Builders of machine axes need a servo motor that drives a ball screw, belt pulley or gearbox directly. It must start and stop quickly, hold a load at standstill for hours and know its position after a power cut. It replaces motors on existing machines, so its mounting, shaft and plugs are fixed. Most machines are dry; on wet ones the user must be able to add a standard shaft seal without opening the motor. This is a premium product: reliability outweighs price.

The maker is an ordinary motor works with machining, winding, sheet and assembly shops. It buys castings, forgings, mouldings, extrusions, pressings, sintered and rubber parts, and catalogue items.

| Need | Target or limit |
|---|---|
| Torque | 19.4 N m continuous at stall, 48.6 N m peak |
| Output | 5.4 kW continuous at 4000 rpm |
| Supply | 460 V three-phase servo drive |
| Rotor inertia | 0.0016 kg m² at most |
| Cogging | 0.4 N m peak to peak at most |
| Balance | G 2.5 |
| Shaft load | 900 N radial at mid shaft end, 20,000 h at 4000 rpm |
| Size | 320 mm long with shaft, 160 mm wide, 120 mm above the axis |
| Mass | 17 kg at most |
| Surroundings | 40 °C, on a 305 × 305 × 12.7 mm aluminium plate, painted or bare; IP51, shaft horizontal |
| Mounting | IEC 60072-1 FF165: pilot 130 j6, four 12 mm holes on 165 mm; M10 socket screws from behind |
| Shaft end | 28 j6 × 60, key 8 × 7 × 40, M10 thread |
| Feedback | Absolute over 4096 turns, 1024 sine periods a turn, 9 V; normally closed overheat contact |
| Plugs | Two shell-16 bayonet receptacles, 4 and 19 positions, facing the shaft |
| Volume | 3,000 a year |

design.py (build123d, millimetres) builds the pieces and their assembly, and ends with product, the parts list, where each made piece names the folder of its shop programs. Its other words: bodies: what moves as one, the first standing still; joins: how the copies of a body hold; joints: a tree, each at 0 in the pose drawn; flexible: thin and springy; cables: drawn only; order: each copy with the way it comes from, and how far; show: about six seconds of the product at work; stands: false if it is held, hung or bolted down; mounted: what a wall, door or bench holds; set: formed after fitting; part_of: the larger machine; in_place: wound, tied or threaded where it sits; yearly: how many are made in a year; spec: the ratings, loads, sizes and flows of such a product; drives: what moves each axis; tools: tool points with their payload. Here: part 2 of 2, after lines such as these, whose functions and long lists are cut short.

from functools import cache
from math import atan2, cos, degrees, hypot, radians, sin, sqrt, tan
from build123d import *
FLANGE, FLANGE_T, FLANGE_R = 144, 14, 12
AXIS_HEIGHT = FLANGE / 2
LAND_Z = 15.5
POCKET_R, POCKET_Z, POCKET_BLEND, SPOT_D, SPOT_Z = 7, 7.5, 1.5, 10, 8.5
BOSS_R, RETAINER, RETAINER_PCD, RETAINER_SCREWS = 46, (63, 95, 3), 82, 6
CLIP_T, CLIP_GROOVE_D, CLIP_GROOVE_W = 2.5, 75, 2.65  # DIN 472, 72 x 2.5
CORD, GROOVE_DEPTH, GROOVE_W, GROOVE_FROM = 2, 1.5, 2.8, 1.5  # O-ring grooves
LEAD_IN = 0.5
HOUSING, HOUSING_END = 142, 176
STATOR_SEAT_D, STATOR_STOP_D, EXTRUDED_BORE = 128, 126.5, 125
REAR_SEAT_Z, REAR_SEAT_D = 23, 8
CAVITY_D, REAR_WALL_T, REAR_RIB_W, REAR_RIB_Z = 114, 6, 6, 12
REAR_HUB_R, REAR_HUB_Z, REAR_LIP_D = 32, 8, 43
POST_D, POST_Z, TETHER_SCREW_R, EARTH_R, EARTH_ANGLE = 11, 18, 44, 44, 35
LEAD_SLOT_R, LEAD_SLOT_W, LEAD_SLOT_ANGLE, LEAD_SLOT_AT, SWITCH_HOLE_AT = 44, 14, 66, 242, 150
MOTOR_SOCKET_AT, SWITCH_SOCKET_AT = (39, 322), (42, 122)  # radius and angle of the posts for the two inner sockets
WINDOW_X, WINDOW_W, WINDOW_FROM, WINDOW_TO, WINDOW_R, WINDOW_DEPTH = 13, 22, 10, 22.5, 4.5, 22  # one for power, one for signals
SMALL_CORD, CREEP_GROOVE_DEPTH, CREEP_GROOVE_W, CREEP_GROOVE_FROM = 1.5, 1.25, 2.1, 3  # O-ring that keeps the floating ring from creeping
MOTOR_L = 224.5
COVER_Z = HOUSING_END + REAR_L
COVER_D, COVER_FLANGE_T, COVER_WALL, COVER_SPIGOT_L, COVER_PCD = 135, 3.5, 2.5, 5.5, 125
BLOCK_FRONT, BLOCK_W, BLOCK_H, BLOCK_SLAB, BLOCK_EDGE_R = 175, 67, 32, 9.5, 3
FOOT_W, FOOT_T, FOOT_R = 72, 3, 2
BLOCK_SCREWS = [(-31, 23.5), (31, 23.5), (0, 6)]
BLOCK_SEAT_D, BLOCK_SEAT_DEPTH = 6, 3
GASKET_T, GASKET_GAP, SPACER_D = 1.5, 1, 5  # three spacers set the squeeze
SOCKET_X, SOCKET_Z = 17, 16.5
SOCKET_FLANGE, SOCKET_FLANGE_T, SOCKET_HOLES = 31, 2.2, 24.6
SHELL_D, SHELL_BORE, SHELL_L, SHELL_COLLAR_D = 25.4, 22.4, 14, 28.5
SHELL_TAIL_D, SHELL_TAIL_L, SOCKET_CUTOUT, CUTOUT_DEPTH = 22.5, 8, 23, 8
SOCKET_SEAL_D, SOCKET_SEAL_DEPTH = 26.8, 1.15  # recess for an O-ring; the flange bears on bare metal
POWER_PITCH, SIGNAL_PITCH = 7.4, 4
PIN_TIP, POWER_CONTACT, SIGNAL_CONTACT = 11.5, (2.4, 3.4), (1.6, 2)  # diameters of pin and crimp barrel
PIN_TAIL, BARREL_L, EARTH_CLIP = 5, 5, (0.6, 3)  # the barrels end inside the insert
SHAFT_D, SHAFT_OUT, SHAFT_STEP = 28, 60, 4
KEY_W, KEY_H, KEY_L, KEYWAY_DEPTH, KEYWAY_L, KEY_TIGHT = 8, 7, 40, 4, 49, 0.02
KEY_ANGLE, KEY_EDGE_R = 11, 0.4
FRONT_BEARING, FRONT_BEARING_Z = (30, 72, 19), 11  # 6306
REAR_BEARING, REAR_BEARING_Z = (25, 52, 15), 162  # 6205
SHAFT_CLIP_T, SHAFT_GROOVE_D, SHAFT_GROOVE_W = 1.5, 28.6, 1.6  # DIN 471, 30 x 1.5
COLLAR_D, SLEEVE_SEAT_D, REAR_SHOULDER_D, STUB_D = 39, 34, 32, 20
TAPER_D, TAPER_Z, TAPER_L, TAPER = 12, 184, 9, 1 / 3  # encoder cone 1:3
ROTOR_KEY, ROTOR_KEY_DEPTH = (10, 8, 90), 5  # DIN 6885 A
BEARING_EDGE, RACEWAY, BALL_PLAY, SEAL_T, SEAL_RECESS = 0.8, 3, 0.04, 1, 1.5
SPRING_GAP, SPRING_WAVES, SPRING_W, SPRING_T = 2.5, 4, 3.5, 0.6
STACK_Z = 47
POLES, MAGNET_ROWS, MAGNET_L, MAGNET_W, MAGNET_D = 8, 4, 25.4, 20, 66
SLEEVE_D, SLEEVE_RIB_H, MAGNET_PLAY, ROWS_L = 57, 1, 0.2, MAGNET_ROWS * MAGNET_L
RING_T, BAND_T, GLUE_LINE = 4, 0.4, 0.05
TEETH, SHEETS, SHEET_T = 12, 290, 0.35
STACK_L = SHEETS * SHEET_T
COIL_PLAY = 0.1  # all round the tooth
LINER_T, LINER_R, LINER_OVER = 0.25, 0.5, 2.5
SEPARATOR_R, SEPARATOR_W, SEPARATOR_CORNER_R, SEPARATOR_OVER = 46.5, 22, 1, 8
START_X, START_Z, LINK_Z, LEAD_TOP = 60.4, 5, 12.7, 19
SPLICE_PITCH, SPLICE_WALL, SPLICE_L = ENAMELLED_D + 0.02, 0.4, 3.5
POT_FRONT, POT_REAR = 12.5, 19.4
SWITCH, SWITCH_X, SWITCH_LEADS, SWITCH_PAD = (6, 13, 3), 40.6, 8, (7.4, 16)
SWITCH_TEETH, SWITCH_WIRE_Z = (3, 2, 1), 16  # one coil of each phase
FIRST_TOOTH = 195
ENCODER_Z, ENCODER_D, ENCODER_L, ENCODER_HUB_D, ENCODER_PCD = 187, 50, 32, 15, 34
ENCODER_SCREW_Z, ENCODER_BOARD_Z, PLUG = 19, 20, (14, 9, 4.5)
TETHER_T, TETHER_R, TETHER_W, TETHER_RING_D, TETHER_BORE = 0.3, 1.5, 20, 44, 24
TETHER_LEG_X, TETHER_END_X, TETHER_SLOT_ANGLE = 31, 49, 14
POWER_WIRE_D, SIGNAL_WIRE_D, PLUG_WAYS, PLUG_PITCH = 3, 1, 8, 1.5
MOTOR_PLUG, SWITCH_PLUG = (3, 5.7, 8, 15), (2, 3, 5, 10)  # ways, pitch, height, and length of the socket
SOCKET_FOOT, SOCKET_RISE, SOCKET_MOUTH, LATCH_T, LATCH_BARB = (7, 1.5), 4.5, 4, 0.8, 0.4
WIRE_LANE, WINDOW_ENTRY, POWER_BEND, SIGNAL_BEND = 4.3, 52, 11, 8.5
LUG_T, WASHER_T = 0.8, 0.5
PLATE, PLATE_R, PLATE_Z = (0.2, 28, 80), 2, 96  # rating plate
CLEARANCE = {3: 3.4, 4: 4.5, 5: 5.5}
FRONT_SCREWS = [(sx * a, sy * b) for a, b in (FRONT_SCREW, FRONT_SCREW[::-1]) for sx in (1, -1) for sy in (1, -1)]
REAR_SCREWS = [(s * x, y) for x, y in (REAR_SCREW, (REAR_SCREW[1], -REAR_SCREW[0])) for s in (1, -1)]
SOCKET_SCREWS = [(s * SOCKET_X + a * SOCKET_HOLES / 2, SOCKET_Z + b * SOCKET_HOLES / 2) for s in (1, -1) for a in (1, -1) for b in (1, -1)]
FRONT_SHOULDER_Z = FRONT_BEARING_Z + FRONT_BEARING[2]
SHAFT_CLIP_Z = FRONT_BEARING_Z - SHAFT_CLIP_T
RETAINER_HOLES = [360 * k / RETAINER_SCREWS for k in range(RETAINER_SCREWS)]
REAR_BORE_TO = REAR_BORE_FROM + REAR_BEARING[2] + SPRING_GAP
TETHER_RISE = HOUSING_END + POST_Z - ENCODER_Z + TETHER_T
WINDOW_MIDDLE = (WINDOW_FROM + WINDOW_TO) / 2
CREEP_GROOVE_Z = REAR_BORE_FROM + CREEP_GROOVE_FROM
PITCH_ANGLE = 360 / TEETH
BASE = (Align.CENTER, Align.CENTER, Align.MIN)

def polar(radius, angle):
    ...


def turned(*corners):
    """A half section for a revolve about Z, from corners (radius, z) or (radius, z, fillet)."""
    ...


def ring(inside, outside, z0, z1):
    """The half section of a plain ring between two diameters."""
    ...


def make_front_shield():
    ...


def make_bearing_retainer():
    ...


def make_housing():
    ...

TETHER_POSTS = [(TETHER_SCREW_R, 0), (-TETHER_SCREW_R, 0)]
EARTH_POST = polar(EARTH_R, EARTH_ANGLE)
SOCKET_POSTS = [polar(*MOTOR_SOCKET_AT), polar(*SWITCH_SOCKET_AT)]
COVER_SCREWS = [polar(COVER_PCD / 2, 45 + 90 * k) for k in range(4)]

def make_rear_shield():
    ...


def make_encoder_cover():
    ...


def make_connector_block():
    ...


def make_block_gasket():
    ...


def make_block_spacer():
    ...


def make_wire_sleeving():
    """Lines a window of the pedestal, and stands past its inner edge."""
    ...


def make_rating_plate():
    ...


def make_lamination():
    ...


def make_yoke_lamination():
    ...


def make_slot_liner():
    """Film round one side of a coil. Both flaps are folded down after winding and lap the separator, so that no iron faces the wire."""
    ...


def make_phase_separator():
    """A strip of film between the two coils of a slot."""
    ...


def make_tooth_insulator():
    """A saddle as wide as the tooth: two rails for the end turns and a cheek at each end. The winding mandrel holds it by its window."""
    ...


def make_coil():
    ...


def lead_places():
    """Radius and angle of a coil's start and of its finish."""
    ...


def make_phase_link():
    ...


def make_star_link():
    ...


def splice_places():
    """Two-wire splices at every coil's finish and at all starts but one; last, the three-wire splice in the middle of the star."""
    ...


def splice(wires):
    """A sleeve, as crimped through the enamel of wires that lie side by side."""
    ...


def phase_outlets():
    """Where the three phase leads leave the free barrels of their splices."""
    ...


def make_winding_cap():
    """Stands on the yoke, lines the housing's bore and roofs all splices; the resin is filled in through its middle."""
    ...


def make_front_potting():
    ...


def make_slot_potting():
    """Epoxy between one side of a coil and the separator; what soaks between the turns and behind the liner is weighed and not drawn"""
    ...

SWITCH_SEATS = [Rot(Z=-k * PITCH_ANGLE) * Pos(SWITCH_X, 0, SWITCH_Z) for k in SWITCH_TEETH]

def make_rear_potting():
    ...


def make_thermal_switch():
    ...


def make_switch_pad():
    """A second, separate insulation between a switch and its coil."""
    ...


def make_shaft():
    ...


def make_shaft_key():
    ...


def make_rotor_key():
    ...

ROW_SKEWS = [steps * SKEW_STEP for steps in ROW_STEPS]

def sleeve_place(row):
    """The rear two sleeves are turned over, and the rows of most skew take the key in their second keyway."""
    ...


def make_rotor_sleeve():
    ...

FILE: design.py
def make_balance_ring():
    with BuildPart() as balance:
        revolve(ring(SLEEVE_SEAT_D, MAGNET_D, 0, RING_T), Axis.Z)
        chamfer(balance.edges().filter_by(GeomType.CIRCLE), LEAD_IN)
    return balance.part


def make_magnet():
    with BuildPart() as magnet:
        with BuildSketch():
            Circle(MAGNET_D / 2)
            Circle(SLEEVE_D / 2 + GLUE_LINE, mode=Mode.SUBTRACT)
            Rectangle(MAGNET_D, MAGNET_W, align=(Align.MIN, Align.CENTER), mode=Mode.INTERSECT)
        extrude(amount=MAGNET_L)
    return magnet.part


def make_rotor_band():
    with BuildPart() as band:
        revolve(ring(MAGNET_D + GLUE_LINE, MAGNET_D + 2 * BAND_T, LEAD_IN - RING_T, ROWS_L + RING_T - LEAD_IN), Axis.Z)
    return band.part


# Bearings

def races(bearing):
    """The inner ring's outside and the outer ring's inside."""
    bore, outside, _ = bearing
    return round(bore + 0.3 * (outside - bore)), round(outside - 0.27 * (outside - bore))


def inner_ring(bearing):
    (bore, _, width), (inner, _) = bearing, races(bearing)
    with BuildPart(mode=Mode.PRIVATE) as part:
        revolve(ring(bore, inner, 0, width), Axis.Z)
        chamfer(part.edges().filter_by(GeomType.CIRCLE).group_by(SortBy.RADIUS)[0], BEARING_EDGE)
        revolve(ring(inner - RACEWAY, inner, width / 3, 2 * width / 3), Axis.Z, mode=Mode.SUBTRACT)
    return part.part


def outer_ring(bearing):
    """The outer ring, with balls and cage as one solid"""
    (_, outside, width), (inner, outer) = bearing, races(bearing)
    with BuildPart(mode=Mode.PRIVATE) as part:
        revolve(ring(outer, outside, 0, width), Axis.Z)
        chamfer(part.edges().filter_by(GeomType.CIRCLE).group_by(SortBy.RADIUS)[-1], BEARING_EDGE)
        revolve(ring(inner + 2 * BALL_PLAY, outer, SEAL_RECESS, width - SEAL_RECESS), Axis.Z)
        revolve(ring(inner - RACEWAY + 2 * BALL_PLAY, outer, width / 3 + BALL_PLAY, 2 * width / 3 - BALL_PLAY), Axis.Z)
    return part.part


def make_front_bearing_seal():
    inner, outer = races(FRONT_BEARING)
    with BuildPart() as seal:
        revolve(ring(inner + 2 * BALL_PLAY, outer, 0, SEAL_T), Axis.Z)
    return seal.part


def make_circlip():
    with BuildPart() as clip:
        with BuildSketch():
            Circle(CLIP_GROOVE_D / 2)
            with Locations((0, 1.5)):
                Circle(CLIP_GROOVE_D / 2 - 5, mode=Mode.SUBTRACT)
            with Locations((9, 32), (-9, 32)):
                Circle(3.5)
                Circle(1.5, mode=Mode.SUBTRACT)
            Rectangle(12, CLIP_GROOVE_D, align=(Align.CENTER, Align.MIN), mode=Mode.SUBTRACT)
        extrude(amount=CLIP_T)
    return clip.part


def make_shaft_circlip():
    with BuildPart() as clip:
        with BuildSketch():
            with Locations((0, -0.8)):
                Circle(SHAFT_GROOVE_D / 2 + 2.7)
            with Locations((3.5, 16.5), (-3.5, 16.5)):
                Circle(2.5)
                Circle(1, mode=Mode.SUBTRACT)
            Circle(SHAFT_GROOVE_D / 2, mode=Mode.SUBTRACT)
            Rectangle(3, SHAFT_GROOVE_D, align=(Align.CENTER, Align.MIN), mode=Mode.SUBTRACT)
        extrude(amount=SHAFT_CLIP_T)
    return clip.part


def make_wave_spring():
    """An open ring of waves, as fitted."""
    outside = REAR_BEARING[1] / 2 - 0.2
    wave = lambda radius: [(*polar(radius, a), (SPRING_GAP - SPRING_T) * (1 - cos(radians(SPRING_WAVES * a + 90))) / 2) for a in range(5, 360, 5)]
    with BuildPart() as spring:
        extrude(Face.make_surface_from_curves(Edge.make_spline(wave(outside - SPRING_W)), Edge.make_spline(wave(outside))), SPRING_T, dir=(0, 0, 1))
    return spring.part


# Encoder

def make_encoder_body():
    radius, hub = ENCODER_D / 2, ENCODER_HUB_D / 2 + 0.05
    with BuildPart() as body:
        revolve(turned((hub, 0), (radius, 0), (radius, ENCODER_L, 1), (4.5, ENCODER_L), (4.5, ENCODER_L - 1.5), (radius - 1.5, ENCODER_L - 1.5),
                       (radius - 1.5, ENCODER_BOARD_Z), (radius - 3, ENCODER_BOARD_Z), (radius - 3, 13), (hub, 13), (hub, 9.05), (hub + 2, 9.05),
                       (hub + 2, 3.95), (hub, 3.95)), Axis.Z)
        with PolarLocations(ENCODER_PCD / 2, 4, 45):
            Cylinder(1.5, 7, align=BASE, mode=Mode.SUBTRACT)
        # Keyed socket
        with Locations((0, radius, ENCODER_BOARD_Z + 4.5)):
            Box(PLUG[0] + 2, 6, PLUG[2] + 2)
            with Locations((0, 2.5, 0)):
                Box(PLUG[0] + 0.1, PLUG[1], PLUG[2] + 0.1, mode=Mode.SUBTRACT)
                with Locations((3, 0, PLUG[2] / 2)):
                    Box(2.1, PLUG[1], 1.1, mode=Mode.SUBTRACT)
    return body.part


def make_encoder_hub():
    """The hollow cone shaft with its code disc."""
    radius, nose, floor = ENCODER_HUB_D / 2, TAPER_Z + 0.5 - ENCODER_Z, TAPER_Z + TAPER_L + 1 - ENCODER_Z
    cone = lambda z: (TAPER_D - TAPER * (z + ENCODER_Z - TAPER_Z)) / 2
    with BuildPart() as hub:
        revolve(turned((cone(nose), nose), (radius, nose), (radius, 4), (radius + 2, 4), (radius + 2, 9), (radius, 9), (radius, 16), (20, 16), (20, 17),
                       (radius, 17), (radius, ENCODER_L - 4), (4, ENCODER_L - 4), (4, ENCODER_SCREW_Z), (CLEARANCE[4] / 2, ENCODER_SCREW_Z),
                       (CLEARANCE[4] / 2, floor), (cone(floor), floor)), Axis.Z)
    return hub.part


def make_encoder_board():
    with BuildPart() as board:
        revolve(ring(ENCODER_HUB_D + 2, ENCODER_D - 3.2, 0, 1.6), Axis.Z)
        with BuildSketch(Plane.XY.offset(1.6)):
            with PolarLocations(15.5, 3, 180, 180, endpoint=True):
                Rectangle(8, 8)
        extrude(amount=1.5)
    return board.part


def make_encoder_plug():
    with BuildPart() as plug:
        Box(*PLUG)
        with Locations((3, 0, PLUG[2] / 2)):
            Box(2, PLUG[1], 1)
    return plug.part


def make_encoder_tether():
    with BuildPart() as tether:
        with BuildSketch(Plane.XZ):
            with BuildLine():
                leg, rise = TETHER_LEG_X + TETHER_T / 2, TETHER_RISE + TETHER_T / 2
                FilletPolyline((-TETHER_END_X, rise), (-leg, rise), (-leg, TETHER_T / 2), (leg, TETHER_T / 2), (leg, rise), (TETHER_END_X, rise),
                               radius=TETHER_R + TETHER_T / 2)
            trace(line_width=TETHER_T)
        extrude(amount=TETHER_W / 2, both=True)
        Cylinder(TETHER_RING_D / 2, TETHER_T, align=BASE)
        Hole(TETHER_BORE / 2)
        with PolarLocations(ENCODER_PCD / 2, 4, 45):
            Hole(CLEARANCE[3] / 2)
        with BuildSketch():
            for angle in (0, 180):
                SlotArc(CenterArc((0, 0), TETHER_SCREW_R, angle - TETHER_SLOT_ANGLE / 2, TETHER_SLOT_ANGLE, mode=Mode.PRIVATE), CLEARANCE[3])
        extrude(amount=2 * TETHER_RISE, mode=Mode.SUBTRACT)
    return tether.part


# Receptacles

POWER_PINS = [(a * POWER_PITCH / 2, b * POWER_PITCH / 2) for b in (-1, 1) for a in (-1, 1)]
EARTH_PIN = POWER_PINS[2]
SIGNAL_PLACES = [(0, 0), *[polar(SIGNAL_PITCH, 90 - 60 * k) for k in range(6)],
                 *[polar(SIGNAL_PITCH * (sqrt(3) if k % 2 else 2), 90 - 30 * k) for k in range(12)]]
SIGNAL_PINS = SIGNAL_PLACES[1:5] + SIGNAL_PLACES[7:13]


def socket_outline():
    with BuildSketch(mode=Mode.PRIVATE) as outline:
        RectangleRounded(SOCKET_FLANGE, SOCKET_FLANGE, 3)
        with GridLocations(SOCKET_HOLES, SOCKET_HOLES, 2, 2):
            Circle(1.6, mode=Mode.SUBTRACT)
    return outline.sketch


def make_receptacle_shell():
    with BuildPart() as shell:
        extrude(socket_outline(), SOCKET_FLANGE_T)
        revolve(turned((0, -SHELL_TAIL_L), (SHELL_TAIL_D / 2, -SHELL_TAIL_L), (SHELL_TAIL_D / 2, 1), (SHELL_COLLAR_D / 2, 1), (SHELL_COLLAR_D / 2, SOCKET_FLANGE_T + 0.6),
                       (SHELL_D / 2, SOCKET_FLANGE_T + 0.6), (SHELL_D / 2, SHELL_L, 0.4), (0, SHELL_L)), Axis.Z)
        # Three bayonet studs and five keyways
        with Locations((0, 0, SHELL_L - 3)):
            with PolarLocations(SHELL_D / 2, 3, 30):
                Cylinder(1, 2.8, rotation=(0, 90, 0))
        Hole(SHELL_TAIL_D / 2 - 1.25)
        with Locations((0, 0, SOCKET_FLANGE_T)):
            Cylinder(SHELL_BORE / 2, SHELL_L, align=BASE, mode=Mode.SUBTRACT)
            for angle, width in ((90, 3), (-10, 1.6), (-50, 1.6), (-110, 1.6), (-160, 1.6)):
                with PolarLocations(SHELL_BORE / 2, 1, angle):
                    Box(1.6, width, SHELL_L, align=BASE, mode=Mode.SUBTRACT)
    return shell.part


def socket_insert(face, places, sizes, well):
    """Holds crimp contacts that are pushed in from behind, with their wires on."""
    pin, barrel = sizes
    with BuildPart(mode=Mode.PRIVATE) as insert:
        revolve(turned((0, -SHELL_TAIL_L), (SHELL_TAIL_D / 2 - 1.25, -SHELL_TAIL_L), (SHELL_TAIL_D / 2 - 1.25, SOCKET_FLANGE_T), (SHELL_BORE / 2, SOCKET_FLANGE_T),
                       (SHELL_BORE / 2, face), (0, face)), Axis.Z)
        with Locations(*[(x, y, face) for x, y in places]):
            CounterBoreHole(pin / 2, well[0] / 2, well[1])
        with Locations(*[(x, y, -SHELL_TAIL_L) for x, y in places]):
            Cylinder(barrel / 2, SHELL_TAIL_L - PIN_TAIL + BARREL_L, align=BASE, mode=Mode.SUBTRACT)
    return insert.part


def make_power_earth_clip():
    """The receptacle's own strap from the earth contact to its shell"""
    x, y = EARTH_PIN
    with BuildPart() as clip:
        with BuildSketch(Plane.XY.offset(1 - PIN_TAIL)):
            with Locations(Location(EARTH_PIN, degrees(atan2(y, x)))):
                Rectangle(POWER_PITCH, EARTH_CLIP[0], align=(Align.MIN, Align.CENTER))
                Circle(POWER_CONTACT[1] / 2, mode=Mode.SUBTRACT)
            Circle(SHELL_TAIL_D / 2 - 1.25, mode=Mode.INTERSECT)
        extrude(amount=EARTH_CLIP[1])
    return clip.part


def make_power_insert():
    clip = make_power_earth_clip()
    with BuildPart() as insert:
        add(socket_insert(PIN_TIP - 0.5, POWER_PINS, POWER_CONTACT, (6, 7)))
        add(clip, mode=Mode.SUBTRACT)
        with Locations((0, 0, PIN_TIP - 0.5)):
            with PolarLocations(8, 4):
                Hole(1, 5)
    return insert.part


def make_feedback_insert():
    with BuildPart() as insert:
        add(socket_insert(PIN_TIP - 6, SIGNAL_PLACES, SIGNAL_CONTACT, (2.6, 1)))
    return insert.part


def contact(diameter, barrel):
    with BuildPart(mode=Mode.PRIVATE) as pin:
        revolve(turned((0, -PIN_TAIL), (barrel / 2, -PIN_TAIL), (barrel / 2, BARREL_L - PIN_TAIL), (diameter / 2, BARREL_L - PIN_TAIL),
                       (diameter / 2, PIN_TIP, 0.4 * diameter), (0, PIN_TIP)), Axis.Z)
    return pin.part


def make_power_pin():
    return contact(*POWER_CONTACT)


def make_feedback_pin():
    return contact(*SIGNAL_CONTACT)


# Inner plugs and sockets: the screw in the socket's foot stands on Z, and the plug comes from +X

def plug_nose(ways, pitch, height, length, play):
    """The keyed part of a plug that enters its socket."""
    with BuildPart(mode=Mode.PRIVATE) as nose:
        with BuildSketch(Plane.YZ.offset(-SOCKET_MOUTH)):
            with Locations((0, SOCKET_RISE + height / 2)):
                Rectangle(ways * pitch - 1 + play, height - 2.6 + play)
                with Locations((pitch / 2, height / 2 - 1.3)):
                    Rectangle(1 + play, 1 + play)
        extrude(amount=-length / 2)
    return nose.part


def latch_barb(pitch, height, length, play):
    """The tooth under the end of a plug's latch, with its ramp toward the socket."""
    tip, top = -SOCKET_MOUTH - length / 3, SOCKET_RISE + height
    with BuildPart(mode=Mode.PRIVATE) as barb:
        with BuildSketch(Plane.XZ):
            Polygon((tip - play, top), (tip + 1, top - LATCH_BARB - play), (tip + 1.5 + play, top - LATCH_BARB - play), (tip + 1.5 + play, top), align=None)
        extrude(amount=pitch / 2 + play, both=True)
    return barb.part


def inner_socket(ways, pitch, height, length):
    width, thickness = SOCKET_FOOT
    with BuildPart(mode=Mode.PRIVATE) as socket:
        with Locations((-SOCKET_MOUTH - length / 2, 0, SOCKET_RISE)):
            Box(length, ways * pitch + 1, height, align=BASE)
        with Locations((-SOCKET_MOUTH - 2, 0, 0)):
            Box(4, width, SOCKET_RISE, align=BASE)
        Box(2 * SOCKET_MOUTH, width, thickness, align=BASE)
        Hole(CLEARANCE[3] / 2)
        add(plug_nose(ways, pitch, height, length, 0.1), mode=Mode.SUBTRACT)
        add(latch_barb(pitch, height, length, 0.05), mode=Mode.SUBTRACT)
    return socket.part


def inner_plug(ways, pitch, height, length):
    with BuildPart(mode=Mode.PRIVATE) as plug:
        with Locations((length / 3 - SOCKET_MOUTH, 0, SOCKET_RISE)):
            Box(2 * length / 3, ways * pitch + 1, height, align=BASE)
        with Locations((length / 6 - SOCKET_MOUTH, 0, SOCKET_RISE + height)):  # the latch, which stands on its rear end
            Box(length, pitch, LATCH_T, align=BASE)
            Box(2 * length / 3, pitch + 1, LATCH_BARB, align=(Align.CENTER, Align.CENTER, Align.MAX), mode=Mode.SUBTRACT)
        add(latch_barb(pitch, height, length, 0))
        add(plug_nose(ways, pitch, height, length, 0))
    return plug.part


def make_earth_lug():
    with BuildPart() as lug:
        with BuildSketch():
            Circle(4)
            Rectangle(8, 4, align=(Align.MIN, Align.CENTER))
            Circle(2.15, mode=Mode.SUBTRACT)
        extrude(amount=LUG_T)
        with Locations((9.5, 0, 2.1)):
            Cylinder(2.2, 6, rotation=(0, 90, 0))
    return lug.part


def make_earth_washer():
    with BuildPart() as washer:
        revolve(ring(4.3, 8, 0, WASHER_T), Axis.Z)
    return washer.part


# Fasteners and seals

def cap_screw(size, length):
    head, key = {3: (5.5, 2.5), 4: (7, 3), 5: (8.5, 4)}[size]
    with BuildPart(mode=Mode.PRIVATE) as screw:
        revolve(turned((0, -length), (0.38 * size, -length), (size / 2, 0.12 * size - length), (size / 2, 0), (head / 2, 0), (head / 2, 0.9 * size),
                       (head / 2 - 0.08 * size, size), (0, size)), Axis.Z)
        with BuildSketch(Plane.XY.offset(size)):
            RegularPolygon(key / 2, 6, major_radius=False)
        extrude(amount=-0.55 * size, mode=Mode.SUBTRACT)
    return screw.part


def pan_screw(size, length):
    head, height = {3: (5.6, 2.4), 4: (8, 3.1)}[size]
    with BuildPart(mode=Mode.PRIVATE) as screw:
        revolve(turned((0, -length), (0.38 * size, -length), (size / 2, 0.12 * size - length), (size / 2, 0), (head / 2, 0), (head / 2, height, 0.55 * height),
                       (0, height)), Axis.Z)
        with BuildSketch(Plane.XY.offset(height)):
            Rectangle(size, 0.22 * size)
            Rectangle(0.22 * size, size)
        extrude(amount=-0.55 * height, mode=Mode.SUBTRACT)
    return screw.part


def countersunk_screw(length):
    """M3, from the top of its head."""
    head, height = 6.72, 1.86
    with BuildPart(mode=Mode.PRIVATE) as screw:
        revolve(turned((0, -length), (1.2, -length), (1.5, 0.3 - length), (1.5, -height), (head / 2, 0), (0, 0)), Axis.Z)
        with BuildSketch():
            RegularPolygon(1, 6, major_radius=False)
        extrude(amount=-1.1, mode=Mode.SUBTRACT)
    return screw.part


def o_ring(bore, cord):
    with BuildPart(mode=Mode.PRIVATE) as seal:
        Torus((bore + cord) / 2, cord / 2)
    return seal.part


# Places: MOTOR carries the axis at its height, with the shaft toward the viewer

MOTOR = Plane((0, 0, AXIS_HEIGHT), x_dir=(-1, 0, 0), z_dir=(0, 1, 0)).location
ROTOR = MOTOR * Rot(Z=KEY_ANGLE)
REAR_END = MOTOR * Pos(Z=HOUSING_END)
WINDING = MOTOR * Pos(Z=STACK_Z + STACK_L) * Rot(Z=FIRST_TOOTH)
TOOTH_PLACES = [WINDING * Rot(Z=-k * PITCH_ANGLE) for k in range(TEETH)]
FRONT_END = Pos(Z=-STACK_L) * Rot(X=180)
SWITCH_PLACES = [WINDING * seat * Pos(Z=LINER_T) for seat in SWITCH_SEATS]
ENCODER = MOTOR * Pos(Z=ENCODER_Z)
PLUG_PLACE = ENCODER * Pos(0, ENCODER_D / 2 + 2.5, ENCODER_BOARD_Z + 4.5)
LUG_PLACE = REAR_END * Pos(*EARTH_POST, POST_Z) * Rot(Z=EARTH_ANGLE + 90)
MOTOR_SOCKET = REAR_END * Pos(*SOCKET_POSTS[0], POST_Z) * Rot(Z=MOTOR_SOCKET_AT[1] + 90)
SWITCH_SOCKET = REAR_END * Pos(*SOCKET_POSTS[1], POST_Z) * Rot(Z=SWITCH_SOCKET_AT[1] - 90)
BLOCK = Pos(0, BLOCK_FRONT, AXIS_HEIGHT + HOUSING / 2 + GASKET_GAP)
POWER, FEEDBACK = (BLOCK * Location((x, 0, SOCKET_Z), (90, 0, 0)) for x in (-SOCKET_X, SOCKET_X))
FLIP = Rot(X=180)
GROOVE_MIDDLE = GROOVE_FROM + GROOVE_W / 2

if __name__ == "__main__":
    lamination, liner, insulator, coil, link = make_lamination(), make_slot_liner(), make_tooth_insulator(), make_coil(), make_phase_link()
    magnet, balance_ring, seal, shell, socket_ring = make_magnet(), make_balance_ring(), make_front_bearing_seal(), make_receptacle_shell(), o_ring(SHELL_TAIL_D, SMALL_CORD)
    power_pin, feedback_pin, shield_ring, foot_screw = make_power_pin(), make_feedback_pin(), o_ring(STATOR_SEAT_D - 2 * GROOVE_DEPTH, CORD), pan_screw(3, 10)
    star_link, pair_splice, separator, spacer = make_star_link(), splice(2), make_phase_separator(), make_block_spacer()
    front_screw, rear_screw, cover_screw, small_screw = cap_screw(5, 20), cap_screw(4, 35), cap_screw(4, 12), pan_screw(3, 6)
    yoke, slot_resin, switch, switch_pad = make_yoke_lamination(), make_slot_potting(), make_thermal_switch(), make_switch_pad()
    sleeve, sleeving, retainer_screw = make_rotor_sleeve(), make_wire_sleeving(), countersunk_screw(10)
    assembly = Compound(children=[
        MOTOR * Pos(Z=LAND_Z) * make_housing(),  # Housing-1
        MOTOR * make_front_shield(),  # Front shield-1
        REAR_END * make_rear_shield(),  # Rear shield-1
        MOTOR * Pos(Z=COVER_Z) * make_encoder_cover(),  # Encoder cover-1
        BLOCK * make_connector_block(),  # Connector block-1
        BLOCK * Pos(Z=-(GASKET_GAP + GASKET_T) / 2) * make_block_gasket(),  # Block gasket-1
        *[BLOCK * Pos(x, y, -GASKET_GAP) * spacer for x, y in BLOCK_SCREWS],  # Block spacer
        *[REAR_END * Pos(Z=WINDOW_MIDDLE) * Rot(Y=angle) * sleeving for angle in (0, 180)],  # Wire sleeving
        MOTOR * Location((-HOUSING / 2, 0, PLATE_Z), (0, -90, 0)) * make_rating_plate(),  # Rating plate-1
        *[WINDING * Pos(Z=k * SHEET_T - STACK_L) * lamination for k in range(SHEETS)],  # Lamination
        *[WINDING * Pos(Z=k * SHEET_T - STACK_L) * yoke for k in range(SHEETS)],  # Yoke lamination
        *[tooth * side * Pos(Z=-STACK_L - LINER_OVER) * liner for side in (Pos(), FRONT_END) for tooth in TOOTH_PLACES],  # Slot liner
        *[tooth * end * Pos(Z=COIL_PLAY) * insulator for end in (Pos(), FRONT_END) for tooth in TOOTH_PLACES],  # Tooth insulator
        *[tooth * coil for tooth in TOOTH_PLACES],  # Coil
        *[tooth * Rot(Z=PITCH_ANGLE / 2) * Location((SEPARATOR_R, LINER_T / 2, -STACK_L / 2), (90, 0, 0)) * separator for tooth in TOOTH_PLACES],  # Phase separator
        *[tooth * link for tooth in TOOTH_PLACES[:-3]],  # Phase link
        *[tooth * star_link for tooth in TOOTH_PLACES[:2]],  # Star link
        *[WINDING * place * pair_splice for place in splice_places()[:-1]],  # Splice
        WINDING * splice_places()[-1] * splice(3),  # Star splice-1
        *[WINDING * seat * switch_pad for seat in SWITCH_SEATS],  # Switch pad
        *[place * switch for place in SWITCH_PLACES],  # Thermal switch
        WINDING * make_winding_cap(),  # Winding cap-1
        *[tooth * side * Pos(Z=-STACK_L) * slot_resin for side in (Pos(), FRONT_END) for tooth in TOOTH_PLACES],  # Slot potting
        WINDING * FRONT_END * make_front_potting(),  # Front potting-1
        WINDING * make_rear_potting(),  # Rear potting-1
        ROTOR * make_shaft(),  # Shaft-1
        ROTOR * Pos(0, SHAFT_D / 2 - KEYWAY_DEPTH + KEY_H / 2, -SHAFT_OUT) * make_shaft_key(),  # Shaft key-1
        ROTOR * Pos(0, SLEEVE_SEAT_D / 2 - ROTOR_KEY_DEPTH, STACK_Z + ROWS_L / 2) * make_rotor_key(),  # Rotor key-1
        *[ROTOR * sleeve_place(row) * sleeve for row in range(MAGNET_ROWS)],  # Rotor sleeve
        *[ROTOR * Pos(Z=z) * balance_ring for z in (STACK_Z - RING_T, STACK_Z + ROWS_L)],  # Balance ring
        *[ROTOR * Location((0, 0, STACK_Z + row * MAGNET_L), pole * 360 / POLES + skew) * magnet for row, skew in enumerate(ROW_SKEWS) for pole in range(POLES)],  # Magnet
        ROTOR * Pos(Z=STACK_Z) * make_rotor_band(),  # Rotor band-1
        MOTOR * Pos(Z=FRONT_BEARING_Z) * inner_ring(FRONT_BEARING),  # Front bearing inner ring-1
        MOTOR * Pos(Z=FRONT_BEARING_Z) * outer_ring(FRONT_BEARING),  # Front bearing outer ring-1
        *[MOTOR * Pos(Z=z) * seal for z in (FRONT_BEARING_Z + SEAL_RECESS - SEAL_T, FRONT_SHOULDER_Z - SEAL_RECESS)],  # Front bearing seal
        MOTOR * Pos(Z=FRONT_BEARING_Z - CLIP_T) * make_circlip(),  # Circlip-1
        MOTOR * Pos(Z=FRONT_SHOULDER_Z) * make_bearing_retainer(),  # Bearing retainer-1
        *[MOTOR * Pos(*polar(RETAINER_PCD / 2, angle), FRONT_SHOULDER_Z + RETAINER[2] - 0.04) * retainer_screw for angle in RETAINER_HOLES],  # Retainer screw
        ROTOR * Pos(Z=SHAFT_CLIP_Z) * make_shaft_circlip(),  # Shaft circlip-1
        MOTOR * Pos(Z=REAR_BEARING_Z) * inner_ring(REAR_BEARING),  # Rear bearing inner ring-1

        MOTOR * Pos(Z=REAR_BEARING_Z) * outer_ring(REAR_BEARING),  # Rear bearing outer ring-1
        REAR_END * Pos(Z=REAR_BORE_TO - SPRING_GAP) * make_wave_spring(),  # Wave spring-1
        REAR_END * Pos(Z=CREEP_GROOVE_Z + CREEP_GROOVE_W / 2) * o_ring(REAR_BEARING[1] + 2 * (CREEP_GROOVE_DEPTH - SMALL_CORD), SMALL_CORD),  # Bearing O-ring-1
        ENCODER * make_encoder_body(),  # Encoder body-1
        ENCODER * make_encoder_hub(),  # Encoder hub-1
        ENCODER * Pos(Z=ENCODER_BOARD_Z) * make_encoder_board(),  # Encoder board-1
        PLUG_PLACE * make_encoder_plug(),  # Encoder plug-1
        ENCODER * Pos(Z=-TETHER_T) * make_encoder_tether(),  # Encoder tether-1
        ENCODER * Pos(Z=ENCODER_SCREW_Z) * cap_screw(4, 25),  # Encoder screw-1
        *[ENCODER * Pos(*polar(ENCODER_PCD / 2, 45 + 90 * k), -TETHER_T) * FLIP * small_screw for k in range(4)],  # Tether screw
        *[REAR_END * Pos(x, y, POST_Z + TETHER_T) * small_screw for x, y in TETHER_POSTS],  # Tether screw
        MOTOR_SOCKET * inner_socket(*MOTOR_PLUG),  # Motor socket-1
        MOTOR_SOCKET * inner_plug(*MOTOR_PLUG),  # Motor plug-1
        SWITCH_SOCKET * inner_socket(*SWITCH_PLUG),  # Switch socket-1
        SWITCH_SOCKET * inner_plug(*SWITCH_PLUG),  # Switch plug-1
        *[place * Pos(Z=SOCKET_FOOT[1]) * small_screw for place in (MOTOR_SOCKET, SWITCH_SOCKET)],  # Socket screw
        LUG_PLACE * make_earth_lug(),  # Earth lug-1
        LUG_PLACE * Pos(Z=LUG_T) * make_earth_washer(),  # Earth washer-1
        LUG_PLACE * Pos(Z=LUG_T + WASHER_T) * pan_screw(4, 8),  # Earth screw-1
        POWER * shell,  # Power shell-1
        POWER * make_power_insert(),  # Power insert-1
        *[POWER * Pos(x, y) * power_pin for x, y in POWER_PINS],  # Power pin
        POWER * make_power_earth_clip(),  # Power earth clip-1
        FEEDBACK * shell,  # Feedback shell-1
        FEEDBACK * make_feedback_insert(),  # Feedback insert-1
        *[FEEDBACK * Pos(x, y) * feedback_pin for x, y in SIGNAL_PINS],  # Feedback pin
        *[socket * Pos(Z=-SOCKET_SEAL_DEPTH / 2) * socket_ring for socket in (POWER, FEEDBACK)],  # Receptacle O-ring
        *[BLOCK * Location((x, -SOCKET_FLANGE_T, z), (90, 0, 0)) * small_screw for x, z in SOCKET_SCREWS],  # Receptacle screw
        *[BLOCK * Pos(x, y, FOOT_T) * foot_screw for x, y in BLOCK_SCREWS[:2]],  # Foot screw
        BLOCK * Pos(*BLOCK_SCREWS[2], BLOCK_H - BLOCK_SEAT_DEPTH) * pan_screw(3, 35),  # Block screw-1
        *[MOTOR * Pos(x, y, SPOT_Z) * FLIP * front_screw for x, y in FRONT_SCREWS],  # Front screw
        *[REAR_END * Pos(x, y, REAR_SEAT_Z) * rear_screw for x, y in REAR_SCREWS],  # Rear screw
        *[MOTOR * Pos(x, y, COVER_Z + COVER_FLANGE_T) * cover_screw for x, y in COVER_SCREWS],  # Cover screw
        *[MOTOR * Pos(Z=z) * shield_ring for z in (LAND_Z + GROOVE_MIDDLE, HOUSING_END - GROOVE_MIDDLE)],  # Shield O-ring
        MOTOR * Pos(Z=COVER_Z - GROOVE_MIDDLE) * o_ring(CAVITY_D - 2 * GROOVE_DEPTH, CORD),  # Cover O-ring-1
    ])


def copies(name, count, first=1):
    return [f"{name}-{k}" for k in range(first, first + count)]


def spot(place, point, way):
    """A point of a cable and its direction, given in the coordinates of place."""
    frame = Plane(place)
    here = frame.from_local_coords(point)
    return ["frame", [round(v, 2) for v in here], [round(v, 3) for v in (frame.from_local_coords(Vector(point) + Vector(way).normalized()) - here)]]


def round_axis(radius, angle, depth, turn):
    """A point of a cable that runs round the axis, anticlockwise for a turn of 1."""
    return spot(MOTOR, (*polar(radius, angle), depth), (*polar(turn, angle + 90), 0))


def barrel(place, sizes, way, in_plug, heading):
    """Where a wire enters the back of an inner socket or plug; way 0 lies toward -Y."""
    ways, pitch, height, length = sizes
    return spot(place, ((2 / 3 if in_plug else -1) * length - SOCKET_MOUTH, (way - (ways - 1) / 2) * pitch, SOCKET_RISE + height / 2), (heading, 0, 0))


def wire(diameter, colour, *points):
    return {"d": diameter, "finish": f"{colour} plastic", "through": list(points)}


def riser(socket, pin, entry, bend):
    """The last stretch of a wire: up through its window at that distance from the middle, and forward into its pin. The higher pins' wires rise further back."""
    x, y = pin
    radius = bend + y / 2
    return [spot(MOTOR, (entry, WINDOW_ENTRY, BLOCK_FRONT + SHELL_TAIL_L + radius), (0, 1, 0)), spot(socket, (x, y - radius, -SHELL_TAIL_L - radius), (0, 1, 0)),
            spot(socket, (x, y, -SHELL_TAIL_L), (0, 0, 1)), spot(socket, (x, y, -PIN_TAIL), (0, 0, 1))]


STACK_END, OVER_WALL = STACK_Z + STACK_L, HOUSING_END + REAR_HUB_Z
PIGTAIL_Z = HOUSING_END + POST_Z + SOCKET_RISE + MOTOR_PLUG[2] / 2


def phase_lead(way):
    """From a splice through the cap and the rear wall to the motor socket; a farther lead passes inside a nearer one."""
    outlet, (radius, angle) = WINDING * phase_outlets()[way], lead_places()[1]
    passing = [round_axis(radius + SPLICE_PITCH - (way - other) * WIRE_LANE, FIRST_TOOTH + angle + (3 - other) * PITCH_ANGLE, PIGTAIL_Z, 1) for other in range(way)[::-1]]
    return wire(POWER_WIRE_D, "white", *[spot(outlet, (0, 0, z), (0, 0, 1)) for z in (0, OVER_WALL - STACK_END - LEAD_TOP)], *passing,
                barrel(MOTOR_SOCKET, MOTOR_PLUG, way, False, 1))


def pigtail(way, pin):
    """From the motor plug over the tether and inside the earth screw to a power pin."""
    lane = 1 - way
    return wire(POWER_WIRE_D, "white", barrel(MOTOR_SOCKET, MOTOR_PLUG, way, True, 1), round_axis(MOTOR_SOCKET_AT[0] + lane * MOTOR_PLUG[1], 0, PIGTAIL_Z, 1),
                round_axis(EARTH_R + (lane - 2) * WIRE_LANE, 45, PIGTAIL_Z, 1), *riser(POWER, pin, WINDOW_X - 1 + lane * WIRE_LANE, POWER_BEND))


def switch_end(switch, side, heading):
    return spot(SWITCH_PLACES[switch], (0, side * SWITCH_LEADS / 2, SWITCH[2]), (0, 0, heading))


def switch_link(switch):
    middle = FIRST_TOOTH - (SWITCH_TEETH[switch] - 0.5) * PITCH_ANGLE
    return wire(SIGNAL_WIRE_D, "blue", switch_end(switch, 1, 1), round_axis(SWITCH_X, middle, STACK_END + SWITCH_WIRE_Z, 1), switch_end(switch + 1, -1, -1))


def switch_lead(switch, turn):
    """From an end of the chain of switches along the end turns, and through the rear wall to the switch socket."""
    radius, start = SWITCH_X + turn * 1.8 * SIGNAL_WIRE_D, FIRST_TOOTH - SWITCH_TEETH[switch] * PITCH_ANGLE
    return wire(SIGNAL_WIRE_D, "blue", switch_end(switch, -turn, 1), *[round_axis(radius, angle, STACK_END + SWITCH_WIRE_Z, turn) for angle in (start, SWITCH_HOLE_AT - 5 * turn)],
                *[spot(MOTOR, (*polar(radius, SWITCH_HOLE_AT), z), (0, 0, 1)) for z in (STACK_END + POT_REAR, HOUSING_END + POST_Z)],
                barrel(SWITCH_SOCKET, SWITCH_PLUG, max(turn, 0), False, 1))


def signal_wire(colour, pin, start):
    return wire(SIGNAL_WIRE_D, colour, start, *riser(FEEDBACK, pin, 5 - WINDOW_X - pin[0], SIGNAL_BEND))


def thread(size, pitch, start, end):
    return {"male": False, "d": size, "pitch": pitch, "from": list(start), "to": list(end)}


def put(names, way, travel):
    return {"put": names, "from": way, "travel": travel}


def outward(angle):
    """The way from the axis at an angle of MOTOR."""
    x, y = polar(1, angle)
    return [-x, 0, y]


def coil_set(k):
    """Insulators and liners go on the winding mandrel; the coil is wound over them, the flaps are closed, and the set slides onto its tooth from outside."""
    tooth, sides = FIRST_TOOTH - (k - 1) * PITCH_ANGLE, (k, k + TEETH)
    return [{"group": f"coil {k}", "steps": [{"put": [f"Tooth insulator-{n}" for n in sides]}, put([f"Slot liner-{n}" for n in sides], BACK, 120),
                                             {"put": [f"Coil-{k}"], "in_place": "wound"}]},
            put([f"@coil {k}"], outward(tooth), 30)]


FRONT, BACK, ABOVE = [0, -1, 0], [0, 1, 0], [0, 0, 1]
KEY_UP = [sin(radians(KEY_ANGLE)), 0, cos(radians(KEY_ANGLE))]
SWITCH_PINS, ENCODER_PINS = SIGNAL_PINS[2:4], SIGNAL_PINS[:2] + SIGNAL_PINS[4:]
ENCODER_COLOURS = ("black", "white", "red", "pink", "purple", "brown", "orange", "grey")
LAMINATIONS, YOKES = copies("Lamination", SHEETS), copies("Yoke lamination", SHEETS)
MAGNETS, SLEEVES, SWITCHES = copies("Magnet", POLES * MAGNET_ROWS), copies("Rotor sleeve", MAGNET_ROWS), copies("Thermal switch", len(SWITCH_TEETH))
SPLICES = [*copies("Splice", 2 * TEETH - 1), "Star splice-1"]
SPLICED = [*[(f"Coil-{k}", f"Phase link-{k}") for k in range(1, TEETH - 2)], *[(last,) for last in copies("Coil", 3, TEETH - 2)],
           *[(f"Coil-{k + 3}", f"Phase link-{k}") for k in range(1, TEETH - 2)],
           ("Star link-1", "Coil-1"), ("Star link-2", "Coil-3"), ("Star link-1", "Star link-2", "Coil-2")]
FRONT_BEARING_NAME = "deep groove ball bearing 6306-2RS C3 30 x 72 x 19, FKM seals, high-temperature polyurea grease"
REAR_BEARING_NAME = "deep groove ball bearing 6205-2Z C3 25 x 52 x 15, high-temperature polyurea grease"
ENCODER_NAME = "multi-turn sin/cos encoder, 1024 periods, 4096 turns, 9 V 80 mA, 1:3 cone"
POWER_NAME = "bayonet receptacle, shell 16, 4 power contacts, 600 V 30 A"
FEEDBACK_NAME = "bayonet receptacle, shell 16, 19 positions, 5 A"
POTTING_NAME = "heat-conducting epoxy potting resin, class H"
MOTOR_PLUG_NAME = "keyed and latching, with crimp contacts, 3 ways, 5.7 mm pitch, 600 V 26 A"
SWITCH_PLUG_NAME = "keyed and latching, with crimp contacts, 2 ways, 3 mm pitch, 250 V 5 A"

product = {
    "name": "Brushless servo motor, 165 mm flange, 19.4 N m",
    "yearly": 3000,
    "pieces": {
        "Housing": {"folder": "housing", "material": "aluminium 6063-T6", "finish": "#2c2c2f paint"},
        "Front shield": {"folder": "front_shield", "material": "aluminium A356", "finish": "aluminium"},  # bare in front, painted black round its rim
        "Rear shield": {"folder": "rear_shield", "material": "aluminium A356", "finish": "#2c2c2f paint"},
        "Encoder cover": {"folder": "encoder_cover", "material": "aluminium A380", "finish": "#2c2c2f paint"},
        "Connector block": {"folder": "connector_block", "material": "aluminium A380", "finish": "#2c2c2f paint"},
        "Block gasket": {"folder": "block_gasket", "material": "foam", "finish": "black rubber"},  # closed-cell silicone sponge
        "Rating plate": {"folder": "rating_plate", "material": "PET", "finish": "light grey plastic"},
        "Lamination": {"folder": "lamination", "material": "electrical steel M270-35A", "finish": "steel"},
        "Yoke lamination": {"folder": "yoke_lamination", "material": "electrical steel M270-35A", "finish": "steel"},
        # The three films are good for 180 C, class H; an aramid and polyimide laminate serves as well
        "Slot liner": {"folder": "slot_liner", "material": "PPSU", "finish": "#d9c48f plastic", "set": True},
        "Phase separator": {"folder": "phase_separator", "material": "PPSU", "finish": "#d9c48f plastic"},
        "Switch pad": {"folder": "switch_pad", "material": "PPSU", "finish": "#d9c48f plastic"},
        "Winding cap": {"folder": "winding_cap", "material": "PPS-GF40", "finish": "#d8cfb4 plastic"},
        "Tooth insulator": {"folder": "tooth_insulator", "material": "PPS-GF40", "finish": "#d8cfb4 plastic"},
        "Coil": {"folder": "coil", "material": "copper", "finish": "copper", "flexible": True},  # enamelled for 200 C and inverter duty, as are both links
        "Phase link": {"folder": "phase_link", "material": "copper", "finish": "copper"},
        "Star link": {"folder": "star_link", "material": "copper", "finish": "copper"},
        "Shaft": {"folder": "shaft", "material": "steel C45", "finish": "steel"},
        "Shaft key": {"folder": "shaft_key", "material": "steel C45", "finish": "steel"},
        "Rotor sleeve": {"folder": "rotor_sleeve", "material": "sintered steel", "finish": "steel"},
        "Bearing retainer": {"folder": "bearing_retainer", "material": "structural steel S355", "finish": "zinc steel"},
        "Balance ring": {"folder": "balance_ring", "material": "aluminium 6061-T6", "finish": "aluminium"},
        "Encoder tether": {"folder": "encoder_tether", "material": "stainless spring steel 301", "finish": "stainless steel"},
        "Splice": {"bought": "insulation-piercing crimp splice for 2 wires, 1.8 enamelled or 2.5 mm2 stranded", "finish": "tin", "material": "brass", "grams": 0.15},
        "Star splice": {"bought": "insulation-piercing crimp splice for 3 magnet wires of 1.8", "finish": "tin", "material": "brass", "grams": 0.2},
        "Thermal switch": {"bought": "thermal switch 155 C, normally closed, 2 A, in an insulating cap for 600 V windings, tested at 4 kV", "finish": "white plastic",
                           "material": "plastic", "grams": 1},
        "Front potting": {"bought": POTTING_NAME, "finish": "#3a4450 plastic", "material": "epoxy", "grams": 135},
        "Slot potting": {"bought": POTTING_NAME, "finish": "#3a4450 plastic", "material": "epoxy", "grams": 13},
        "Rear potting": {"bought": POTTING_NAME, "finish": "#3a4450 plastic", "material": "epoxy", "grams": 230},
        "Rotor key": {"bought": "parallel key DIN 6885 A 10 x 8 x 90", "finish": "steel", "material": "steel", "grams": 55},
        "Magnet": {"bought": "NdFeB arc magnet N40UH, R33 x R28.5 x 20 x 25.4, nickel plated", "finish": "nickel", "material": "NdFeB", "grams": 17},
        "Rotor band": {"bought": "aramid roving in epoxy", "finish": "#c9a63c plastic", "material": "aramid", "grams": 12, "flexible": True},  # stiff once cured
        "Front bearing inner ring": {"bought": FRONT_BEARING_NAME, "finish": "steel", "material": "bearing steel 100Cr6", "grams": 95},
        "Front bearing outer ring": {"bought": FRONT_BEARING_NAME, "finish": "steel", "material": "bearing steel 100Cr6", "grams": 245},
        "Front bearing seal": {"bought": FRONT_BEARING_NAME, "finish": "black rubber", "material": "rubber FKM", "grams": 4},
        "Circlip": {"bought": "internal circlip DIN 472 72 x 2.5", "finish": "blackened steel", "material": "spring steel", "grams": 19, "flexible": True},
        "Shaft circlip": {"bought": "external circlip DIN 471 30 x 1.5", "finish": "blackened steel", "material": "spring steel", "grams": 3.3, "flexible": True},
        "Rear bearing inner ring": {"bought": REAR_BEARING_NAME, "finish": "steel", "material": "bearing steel 100Cr6", "grams": 35},
        "Rear bearing outer ring": {"bought": REAR_BEARING_NAME, "finish": "steel", "material": "bearing steel 100Cr6", "grams": 95},
        "Wave spring": {"bought": "bearing preload wave spring for a 52 bore, 4 waves, free height 4, 160 N at 2.5", "finish": "blackened steel",
                        "material": "spring steel", "grams": 2, "flexible": True},
        "Encoder body": {"bought": ENCODER_NAME, "finish": "aluminium", "material": "aluminium", "grams": 130,
                         "threads": [thread(3, 0.5, (*polar(ENCODER_PCD / 2, 45 + 90 * k), 0), (*polar(ENCODER_PCD / 2, 45 + 90 * k), 7)) for k in range(4)]},
        "Encoder hub": {"bought": ENCODER_NAME, "finish": "stainless steel", "material": "stainless steel", "grams": 40},
        "Encoder board": {"bought": ENCODER_NAME, "finish": "#1d5c34 plastic", "material": "FR4", "grams": 8},
        "Encoder plug": {"bought": "keyed crimp plug, 8 ways, 1.5 mm pitch", "finish": "white plastic", "material": "PA6", "grams": 1},
        "Motor socket": {"bought": f"socket, {MOTOR_PLUG_NAME}", "finish": "black plastic", "material": "PA6-GF30 V0", "grams": 5},
        "Motor plug": {"bought": f"plug, {MOTOR_PLUG_NAME}", "finish": "black plastic", "material": "PA6-GF30 V0", "grams": 4},
        "Switch socket": {"bought": f"socket, {SWITCH_PLUG_NAME}", "finish": "white plastic", "material": "PA6-GF30 V0", "grams": 1},
        "Switch plug": {"bought": f"plug, {SWITCH_PLUG_NAME}", "finish": "white plastic", "material": "PA6-GF30 V0", "grams": 0.6},
        "Earth lug": {"bought": "ring terminal M4 for 2.5 mm2", "finish": "tin", "material": "copper", "grams": 1},
        "Earth washer": {"bought": "serrated lock washer DIN 6798 A 4.3 x 8 x 0.5", "finish": "zinc steel", "material": "spring steel", "grams": 0.2},
        "Power shell": {"bought": POWER_NAME, "finish": "nickel", "material": "zinc", "grams": 22},
        "Power insert": {"bought": POWER_NAME, "finish": "black plastic", "material": "PA6-GF30 V0", "grams": 7},
        "Power pin": {"bought": POWER_NAME, "finish": "gold", "material": "brass", "grams": 0.8},
        "Power earth clip": {"bought": POWER_NAME, "finish": "tin", "material": "phosphor bronze", "grams": 0.05},
        "Feedback shell": {"bought": FEEDBACK_NAME, "finish": "nickel", "material": "zinc", "grams": 22},
        "Feedback insert": {"bought": FEEDBACK_NAME, "finish": "black plastic", "material": "PA6-GF30 V0", "grams": 5},
        "Feedback pin": {"bought": FEEDBACK_NAME, "finish": "gold", "material": "brass", "grams": 0.3},
        "Block spacer": {"bought": "spacer ring 3.2 x 5 x 1", "finish": "stainless steel", "material": "stainless steel", "grams": 0.1},
        "Wire sleeving": {"bought": "glass-fibre silicone sleeving 18 x 0.5, class H, cut to length", "finish": "#b5502e rubber", "material": "silicone", "grams": 0.8},
        # All screws but the earth screw and the receptacles' come with a threadlocking patch, DIN 267-27; drawn plain
        "Front screw": {"bought": "ISO4762 M5x20", "finish": "blackened steel"},
        "Rear screw": {"bought": "ISO4762 M4x35", "finish": "blackened steel"},
        "Cover screw": {"bought": "ISO4762 M4x12", "finish": "blackened steel"},
        "Encoder screw": {"bought": "ISO4762 M4x25"},
        "Tether screw": {"bought": "ISO7045 M3x6"},
        "Socket screw": {"bought": "ISO7045 M3x6"},
        "Retainer screw": {"bought": "ISO10642 M3x10"},
        "Earth screw": {"bought": "ISO7045 M4x8"},
        "Receptacle screw": {"bought": "ISO7045 M3x6", "finish": "blackened steel"},
        "Foot screw": {"bought": "ISO7045 M3x10", "finish": "blackened steel"},
        "Block screw": {"bought": "ISO7045 M3x35", "finish": "blackened steel"},
        "Shield O-ring": {"bought": "ORING 125x2"},
        "Cover O-ring": {"bought": "ORING 111x2"},
        "Bearing O-ring": {"bought": "ORING 51.5x1.5"},
        "Receptacle O-ring": {"bought": "ORING 22.5x1.5"},
    },
    "bodies": {
        "frame": ["Housing-1"],
        "rotor": ["Shaft-1", "Shaft key-1", "Rotor key-1", *SLEEVES, *copies("Balance ring", 2), *MAGNETS, "Rotor band-1",
                  "Front bearing inner ring-1", "Shaft circlip-1", "Rear bearing inner ring-1", "Encoder hub-1", "Encoder screw-1"],
    },
    "joins": [
        # The sheets are bonded by their baking varnish; the yoke is pressed over the star, and the housing is shrunk over the yoke
        *[[a, b, "glue"] for stack in (LAMINATIONS, YOKES) for a, b in zip(stack, stack[1:])],
        *[[star, yoke, "press"] for star, yoke in zip(LAMINATIONS, YOKES)],
        *[[sheet, "Housing-1", "press"] for sheet in YOKES],
        # The potting resin soaks the slots, and bonds coils and liners to the stack
        *[[f"Coil-{k % TEETH + 1}", f"Slot liner-{k + 1}", "glue"] for k in range(2 * TEETH)],
        *[[f"Slot potting-{k}", f"Slot liner-{k}", "glue"] for k in range(1, 2 * TEETH + 1)],
        *[[f"Slot liner-{k}", f"Phase separator-{k}", "glue"] for k in range(1, TEETH + 1)],
        *[[liner_copy, LAMINATIONS[SHEETS // 2], "glue"] for liner_copy in copies("Slot liner", 2 * TEETH)],
        *[[f"Switch pad-{n}", other, "glue"] for n, k in enumerate(SWITCH_TEETH, 1) for other in (f"Coil-{k + 1}", f"Thermal switch-{n}")],
        *[[sleeve, end, "crimp"] for sleeve, ends in zip(SPLICES, SPLICED) for end in ends],
        *[["Rear potting-1", other, "glue"] for other in ("Winding cap-1", YOKES[-1], *copies("Tooth insulator", TEETH))],
        *[["Front potting-1", other, "glue"] for other in ("Housing-1", YOKES[0], *copies("Tooth insulator", TEETH, TEETH + 1))],
        # The keys are pressed in; sleeves and rings go on warm, and the band also bonds the rings to the magnets
        *[[hub, "Shaft-1", "press"] for hub in ("Shaft key-1", "Rotor key-1", *SLEEVES, *copies("Balance ring", 2),
                                                "Front bearing inner ring-1", "Rear bearing inner ring-1")],
        *[[magnet_copy, SLEEVES[k // POLES], "glue"] for k, magnet_copy in enumerate(MAGNETS)],
        *[["Rotor band-1", under, "glue"] for under in copies("Balance ring", 2)],
        ["Front bearing outer ring-1", "Front shield-1", "press"],
        ["Circlip-1", "Front shield-1", "snap"],
        ["Shaft circlip-1", "Shaft-1", "snap"],
        ["Encoder plug-1", "Encoder body-1", "press"],  # it latches in its socket
        ["Motor plug-1", "Motor socket-1", "snap"],
        ["Switch plug-1", "Switch socket-1", "snap"],
        *[[sleeving_copy, "Rear shield-1", "glue"] for sleeving_copy in copies("Wire sleeving", 2)],
        ["Rating plate-1", "Housing-1", "glue"],
    ],
    "joints": [{"name": "shaft", "type": "hinge", "on": "frame", "moves": "rotor", "at": [0, FRONT_BEARING_Z + FRONT_BEARING[2] / 2, AXIS_HEIGHT], "axis": FRONT}],
    "drives": [{"joint": "shaft", "by": [LAMINATIONS[SHEETS // 2], MAGNETS[POLES]], "rated": 19.4, "peak": 48.6, "speed": 24000, "brake": False}],
    "tools": [{"on": "Shaft-1", "at": [0, -SHAFT_OUT / 2, AXIS_HEIGHT], "payload_kg": 92}],  # the load is a 900 N pull across the middle of the shaft end, not a carried mass
    # Supply and signals all come from the drive in its cabinet, which also holds the fuses, the current limit and the safe torque-off stop circuit.
    # Power: 460 V three-phase, 15 to 17 A rms at stall, 60 to 65 A crest at peak; pins A, B, C, by 2.5 mm2 PTFE pigtails, the motor plug and three leads
    # to coils 12, 11 and 10, so that U, V, W turn the shaft clockwise seen from its end, IEC 60034-8; star point at coils 1 to 3.
    # Seen on the pins, A to D run clockwise from the top right. These wires have a window and a half of the block to themselves.
    # Earth: pin D, by its clip to the power shell, and by a 2.5 mm2 lead to its own screw in the rear shield; both flanges bear on bare metal of the block,
    # and bare joint faces, spacers and screws bond the other metal.
    # Encoder: 9 V, 80 mA on pins N, P; sine A, B; cosine C, D; data E, F; eight 0.14 mm2 wires to the keyed plug.
    # Thermal switches, one a phase, in series: pins R, S, by 600 V PTFE wires and the switch plug, to the drive's 24 V, 10 mA overheat input.
    # There is no brake and no fan.
    "cables": [
        *[phase_lead(way) for way in range(3)],
        *[pigtail(way, POWER_PINS[pin]) for way, pin in enumerate((0, 1, 3))],
        wire(POWER_WIRE_D, "#7fae2a", spot(LUG_PLACE, (12.5, 0, 2.1), (1, 0, 0)), *riser(POWER, EARTH_PIN, SOCKET_X - EARTH_PIN[0], POWER_BEND)),
        *[signal_wire(colour, pin, spot(PLUG_PLACE, (((PLUG_WAYS - 1) / 2 - way) * PLUG_PITCH, PLUG[1] / 2, 0), (0, 1, 0)))
          for way, (colour, pin) in enumerate(zip(ENCODER_COLOURS, sorted(ENCODER_PINS)))],
        switch_lead(0, 1), switch_link(0), switch_link(1), switch_lead(2, -1),
        *[signal_wire("blue", pin, barrel(SWITCH_SOCKET, SWITCH_PLUG, way, True, 1)) for way, pin in enumerate(sorted(SWITCH_PINS))],
    ],
    "order": [
        {"group": "yoke", "steps": [{"put": YOKES[:1]}, *[put([sheet], BACK, 5) for sheet in YOKES[1:]]]},
        {"group": "stator", "steps": [
            {"put": LAMINATIONS[:1]},
            *[put([sheet], BACK, 5) for sheet in LAMINATIONS[1:]],
            *[step for k in range(1, TEETH + 1) for step in coil_set(k)],
            *[put([name], outward(FIRST_TOOTH + (0.5 - k) * PITCH_ANGLE), 30) for k, name in enumerate(copies("Phase separator", TEETH))],
            put(["@yoke"], FRONT, 120),
            put(copies("Switch pad", len(SWITCHES)), BACK, 20),
            put(SWITCHES, BACK, 20),
            put(copies("Phase link", TEETH - 3), BACK, 20),
            put(copies("Star link", 2), BACK, 20),
            put(SPLICES, BACK, 10)]},
        {"put": ["Housing-1"]},
        put(["@stator"], BACK, 150),
        put(["Winding cap-1"], BACK, 35),
        # One filling under vacuum, round a mandrel and between two mould plates that set the resin's faces
        {"put": ["Front potting-1", *copies("Slot potting", 2 * TEETH), "Rear potting-1"], "in_place": "poured"},
        {"group": "rear end", "steps": [{"put": ["Rear shield-1"]}, put(copies("Wire sleeving", 2), ABOVE, 30), put(["Shield O-ring-2"], FRONT, 20),
                                        put(["Wave spring-1"], FRONT, 25), put(["Bearing O-ring-1"], FRONT, 10)]},
        put(["@rear end"], BACK, 30),
        put(copies("Rear screw", 4), BACK, 45),
        {"group": "front end", "steps": [
            {"put": ["Front shield-1"]},
            put(["Circlip-1"], FRONT, 20),
            put(["Front bearing outer ring-1", "Front bearing inner ring-1", *copies("Front bearing seal", 2)], BACK, 30),
            put(["Bearing retainer-1"], BACK, 10),
            put(copies("Retainer screw", RETAINER_SCREWS), BACK, 15),
            put(["Shield O-ring-1"], BACK, 20)]},
        # The magnets go on unmagnetised. The banded rotor is magnetised, and balanced to G 2.5 by drilling its two rings
        {"group": "rotor", "steps": [
            {"put": ["Shaft-1"]},
            put(["Balance ring-1"], BACK, 160),
            put(["Rotor key-1"], KEY_UP, 15),
            *[put([name], BACK, 155) for name in SLEEVES],
            put(["Balance ring-2"], BACK, 50),
            *[put([name], outward(KEY_ANGLE + k * 360 / POLES + ROW_SKEWS[k // POLES]), 15) for k, name in enumerate(MAGNETS)],
            {"put": ["Rotor band-1"], "in_place": "wound"},
            put(["Rear bearing inner ring-1", "Rear bearing outer ring-1"], BACK, 40),
            put(["@front end"], FRONT, 100),
            put(["Shaft circlip-1"], FRONT, 75)]},
        put(["@rotor"], FRONT, 190),
        put(copies("Front screw", 8), FRONT, 35),
        {"group": "encoder", "steps": [{"put": ["Encoder body-1", "Encoder hub-1", "Encoder board-1"]}, put(["Encoder tether-1"], FRONT, 15),
                                       put(copies("Tether screw", 4), FRONT, 15)]},
        put(["@encoder"], BACK, 30),
        put(["Encoder screw-1"], BACK, 45),
        put(copies("Tether screw", 2, 5), BACK, 35),
        put(["Motor socket-1", "Switch socket-1"], BACK, 30),
        put(copies("Socket screw", 2), BACK, 35),
        # Each receptacle comes with its pigtails crimped on; they are fed down through the windows, and end in the three plugs and the earth lug
        {"group": "connectors", "steps": [
            {"put": ["Connector block-1"]},
            put(copies("Receptacle O-ring", 2), FRONT, 10),
            put(["Power shell-1", "Power insert-1", *copies("Power pin", 4), "Power earth clip-1"], FRONT, 20),
            put(["Feedback shell-1", "Feedback insert-1", *copies("Feedback pin", 10)], FRONT, 20),
            put(copies("Receptacle screw", 8), FRONT, 25)]},
        put(["Block gasket-1"], ABOVE, 10),
        put(copies("Block spacer", 3), ABOVE, 10),
        put(["@connectors"], ABOVE, 20),
        put([*copies("Foot screw", 2), "Block screw-1"], ABOVE, 45),
        put(["Earth lug-1"], BACK, 30),
        put(["Earth washer-1"], BACK, 30),
        put(["Earth screw-1"], BACK, 35),
        put(["Motor plug-1"], outward(MOTOR_SOCKET_AT[1] + 90), 10),
        put(["Switch plug-1"], outward(SWITCH_SOCKET_AT[1] - 90), 8),
        put(["Encoder plug-1"], ABOVE, 10),
        {"group": "cover", "steps": [{"put": ["Encoder cover-1"]}, put(["Cover O-ring-1"], FRONT, 10)]},
        put(["@cover"], BACK, 30),
        put(copies("Cover screw", 4), BACK, 30),
        put(["Shaft key-1"], KEY_UP, 15),
        put(["Rating plate-1"], [1, 0, 0], 10),
    ],
    "show": [{"move": {"shaft": 90}, "seconds": 0.7}, {"move": {"shaft": 180}, "seconds": 0.7}, {"move": {"shaft": -180}, "seconds": 1.2},
             {"move": {"shaft": 900}, "seconds": 2, "steady": True}, {"move": {"shaft": 0}, "seconds": 1.6}],
    "stands": False,
    "mounted": ["Front shield-1"],
    "part_of": "machine axis",
    "spec": {"grams": 15000, "size": [FLANGE, MOTOR_L + SHAFT_OUT, None], "volts": 460, "watts": 5400, "ip": 51,
             "mates": [["Front shield-1", "PCD 165"], ["Shaft-1", "M10"]],
             "loads": [{"on": "Shaft-1", "newtons": 900, "way": [0, 0, -1], "at": [0, -SHAFT_OUT / 2, AXIS_HEIGHT]}, {"joint": "shaft", "newton_metres": 48.6}]},
}
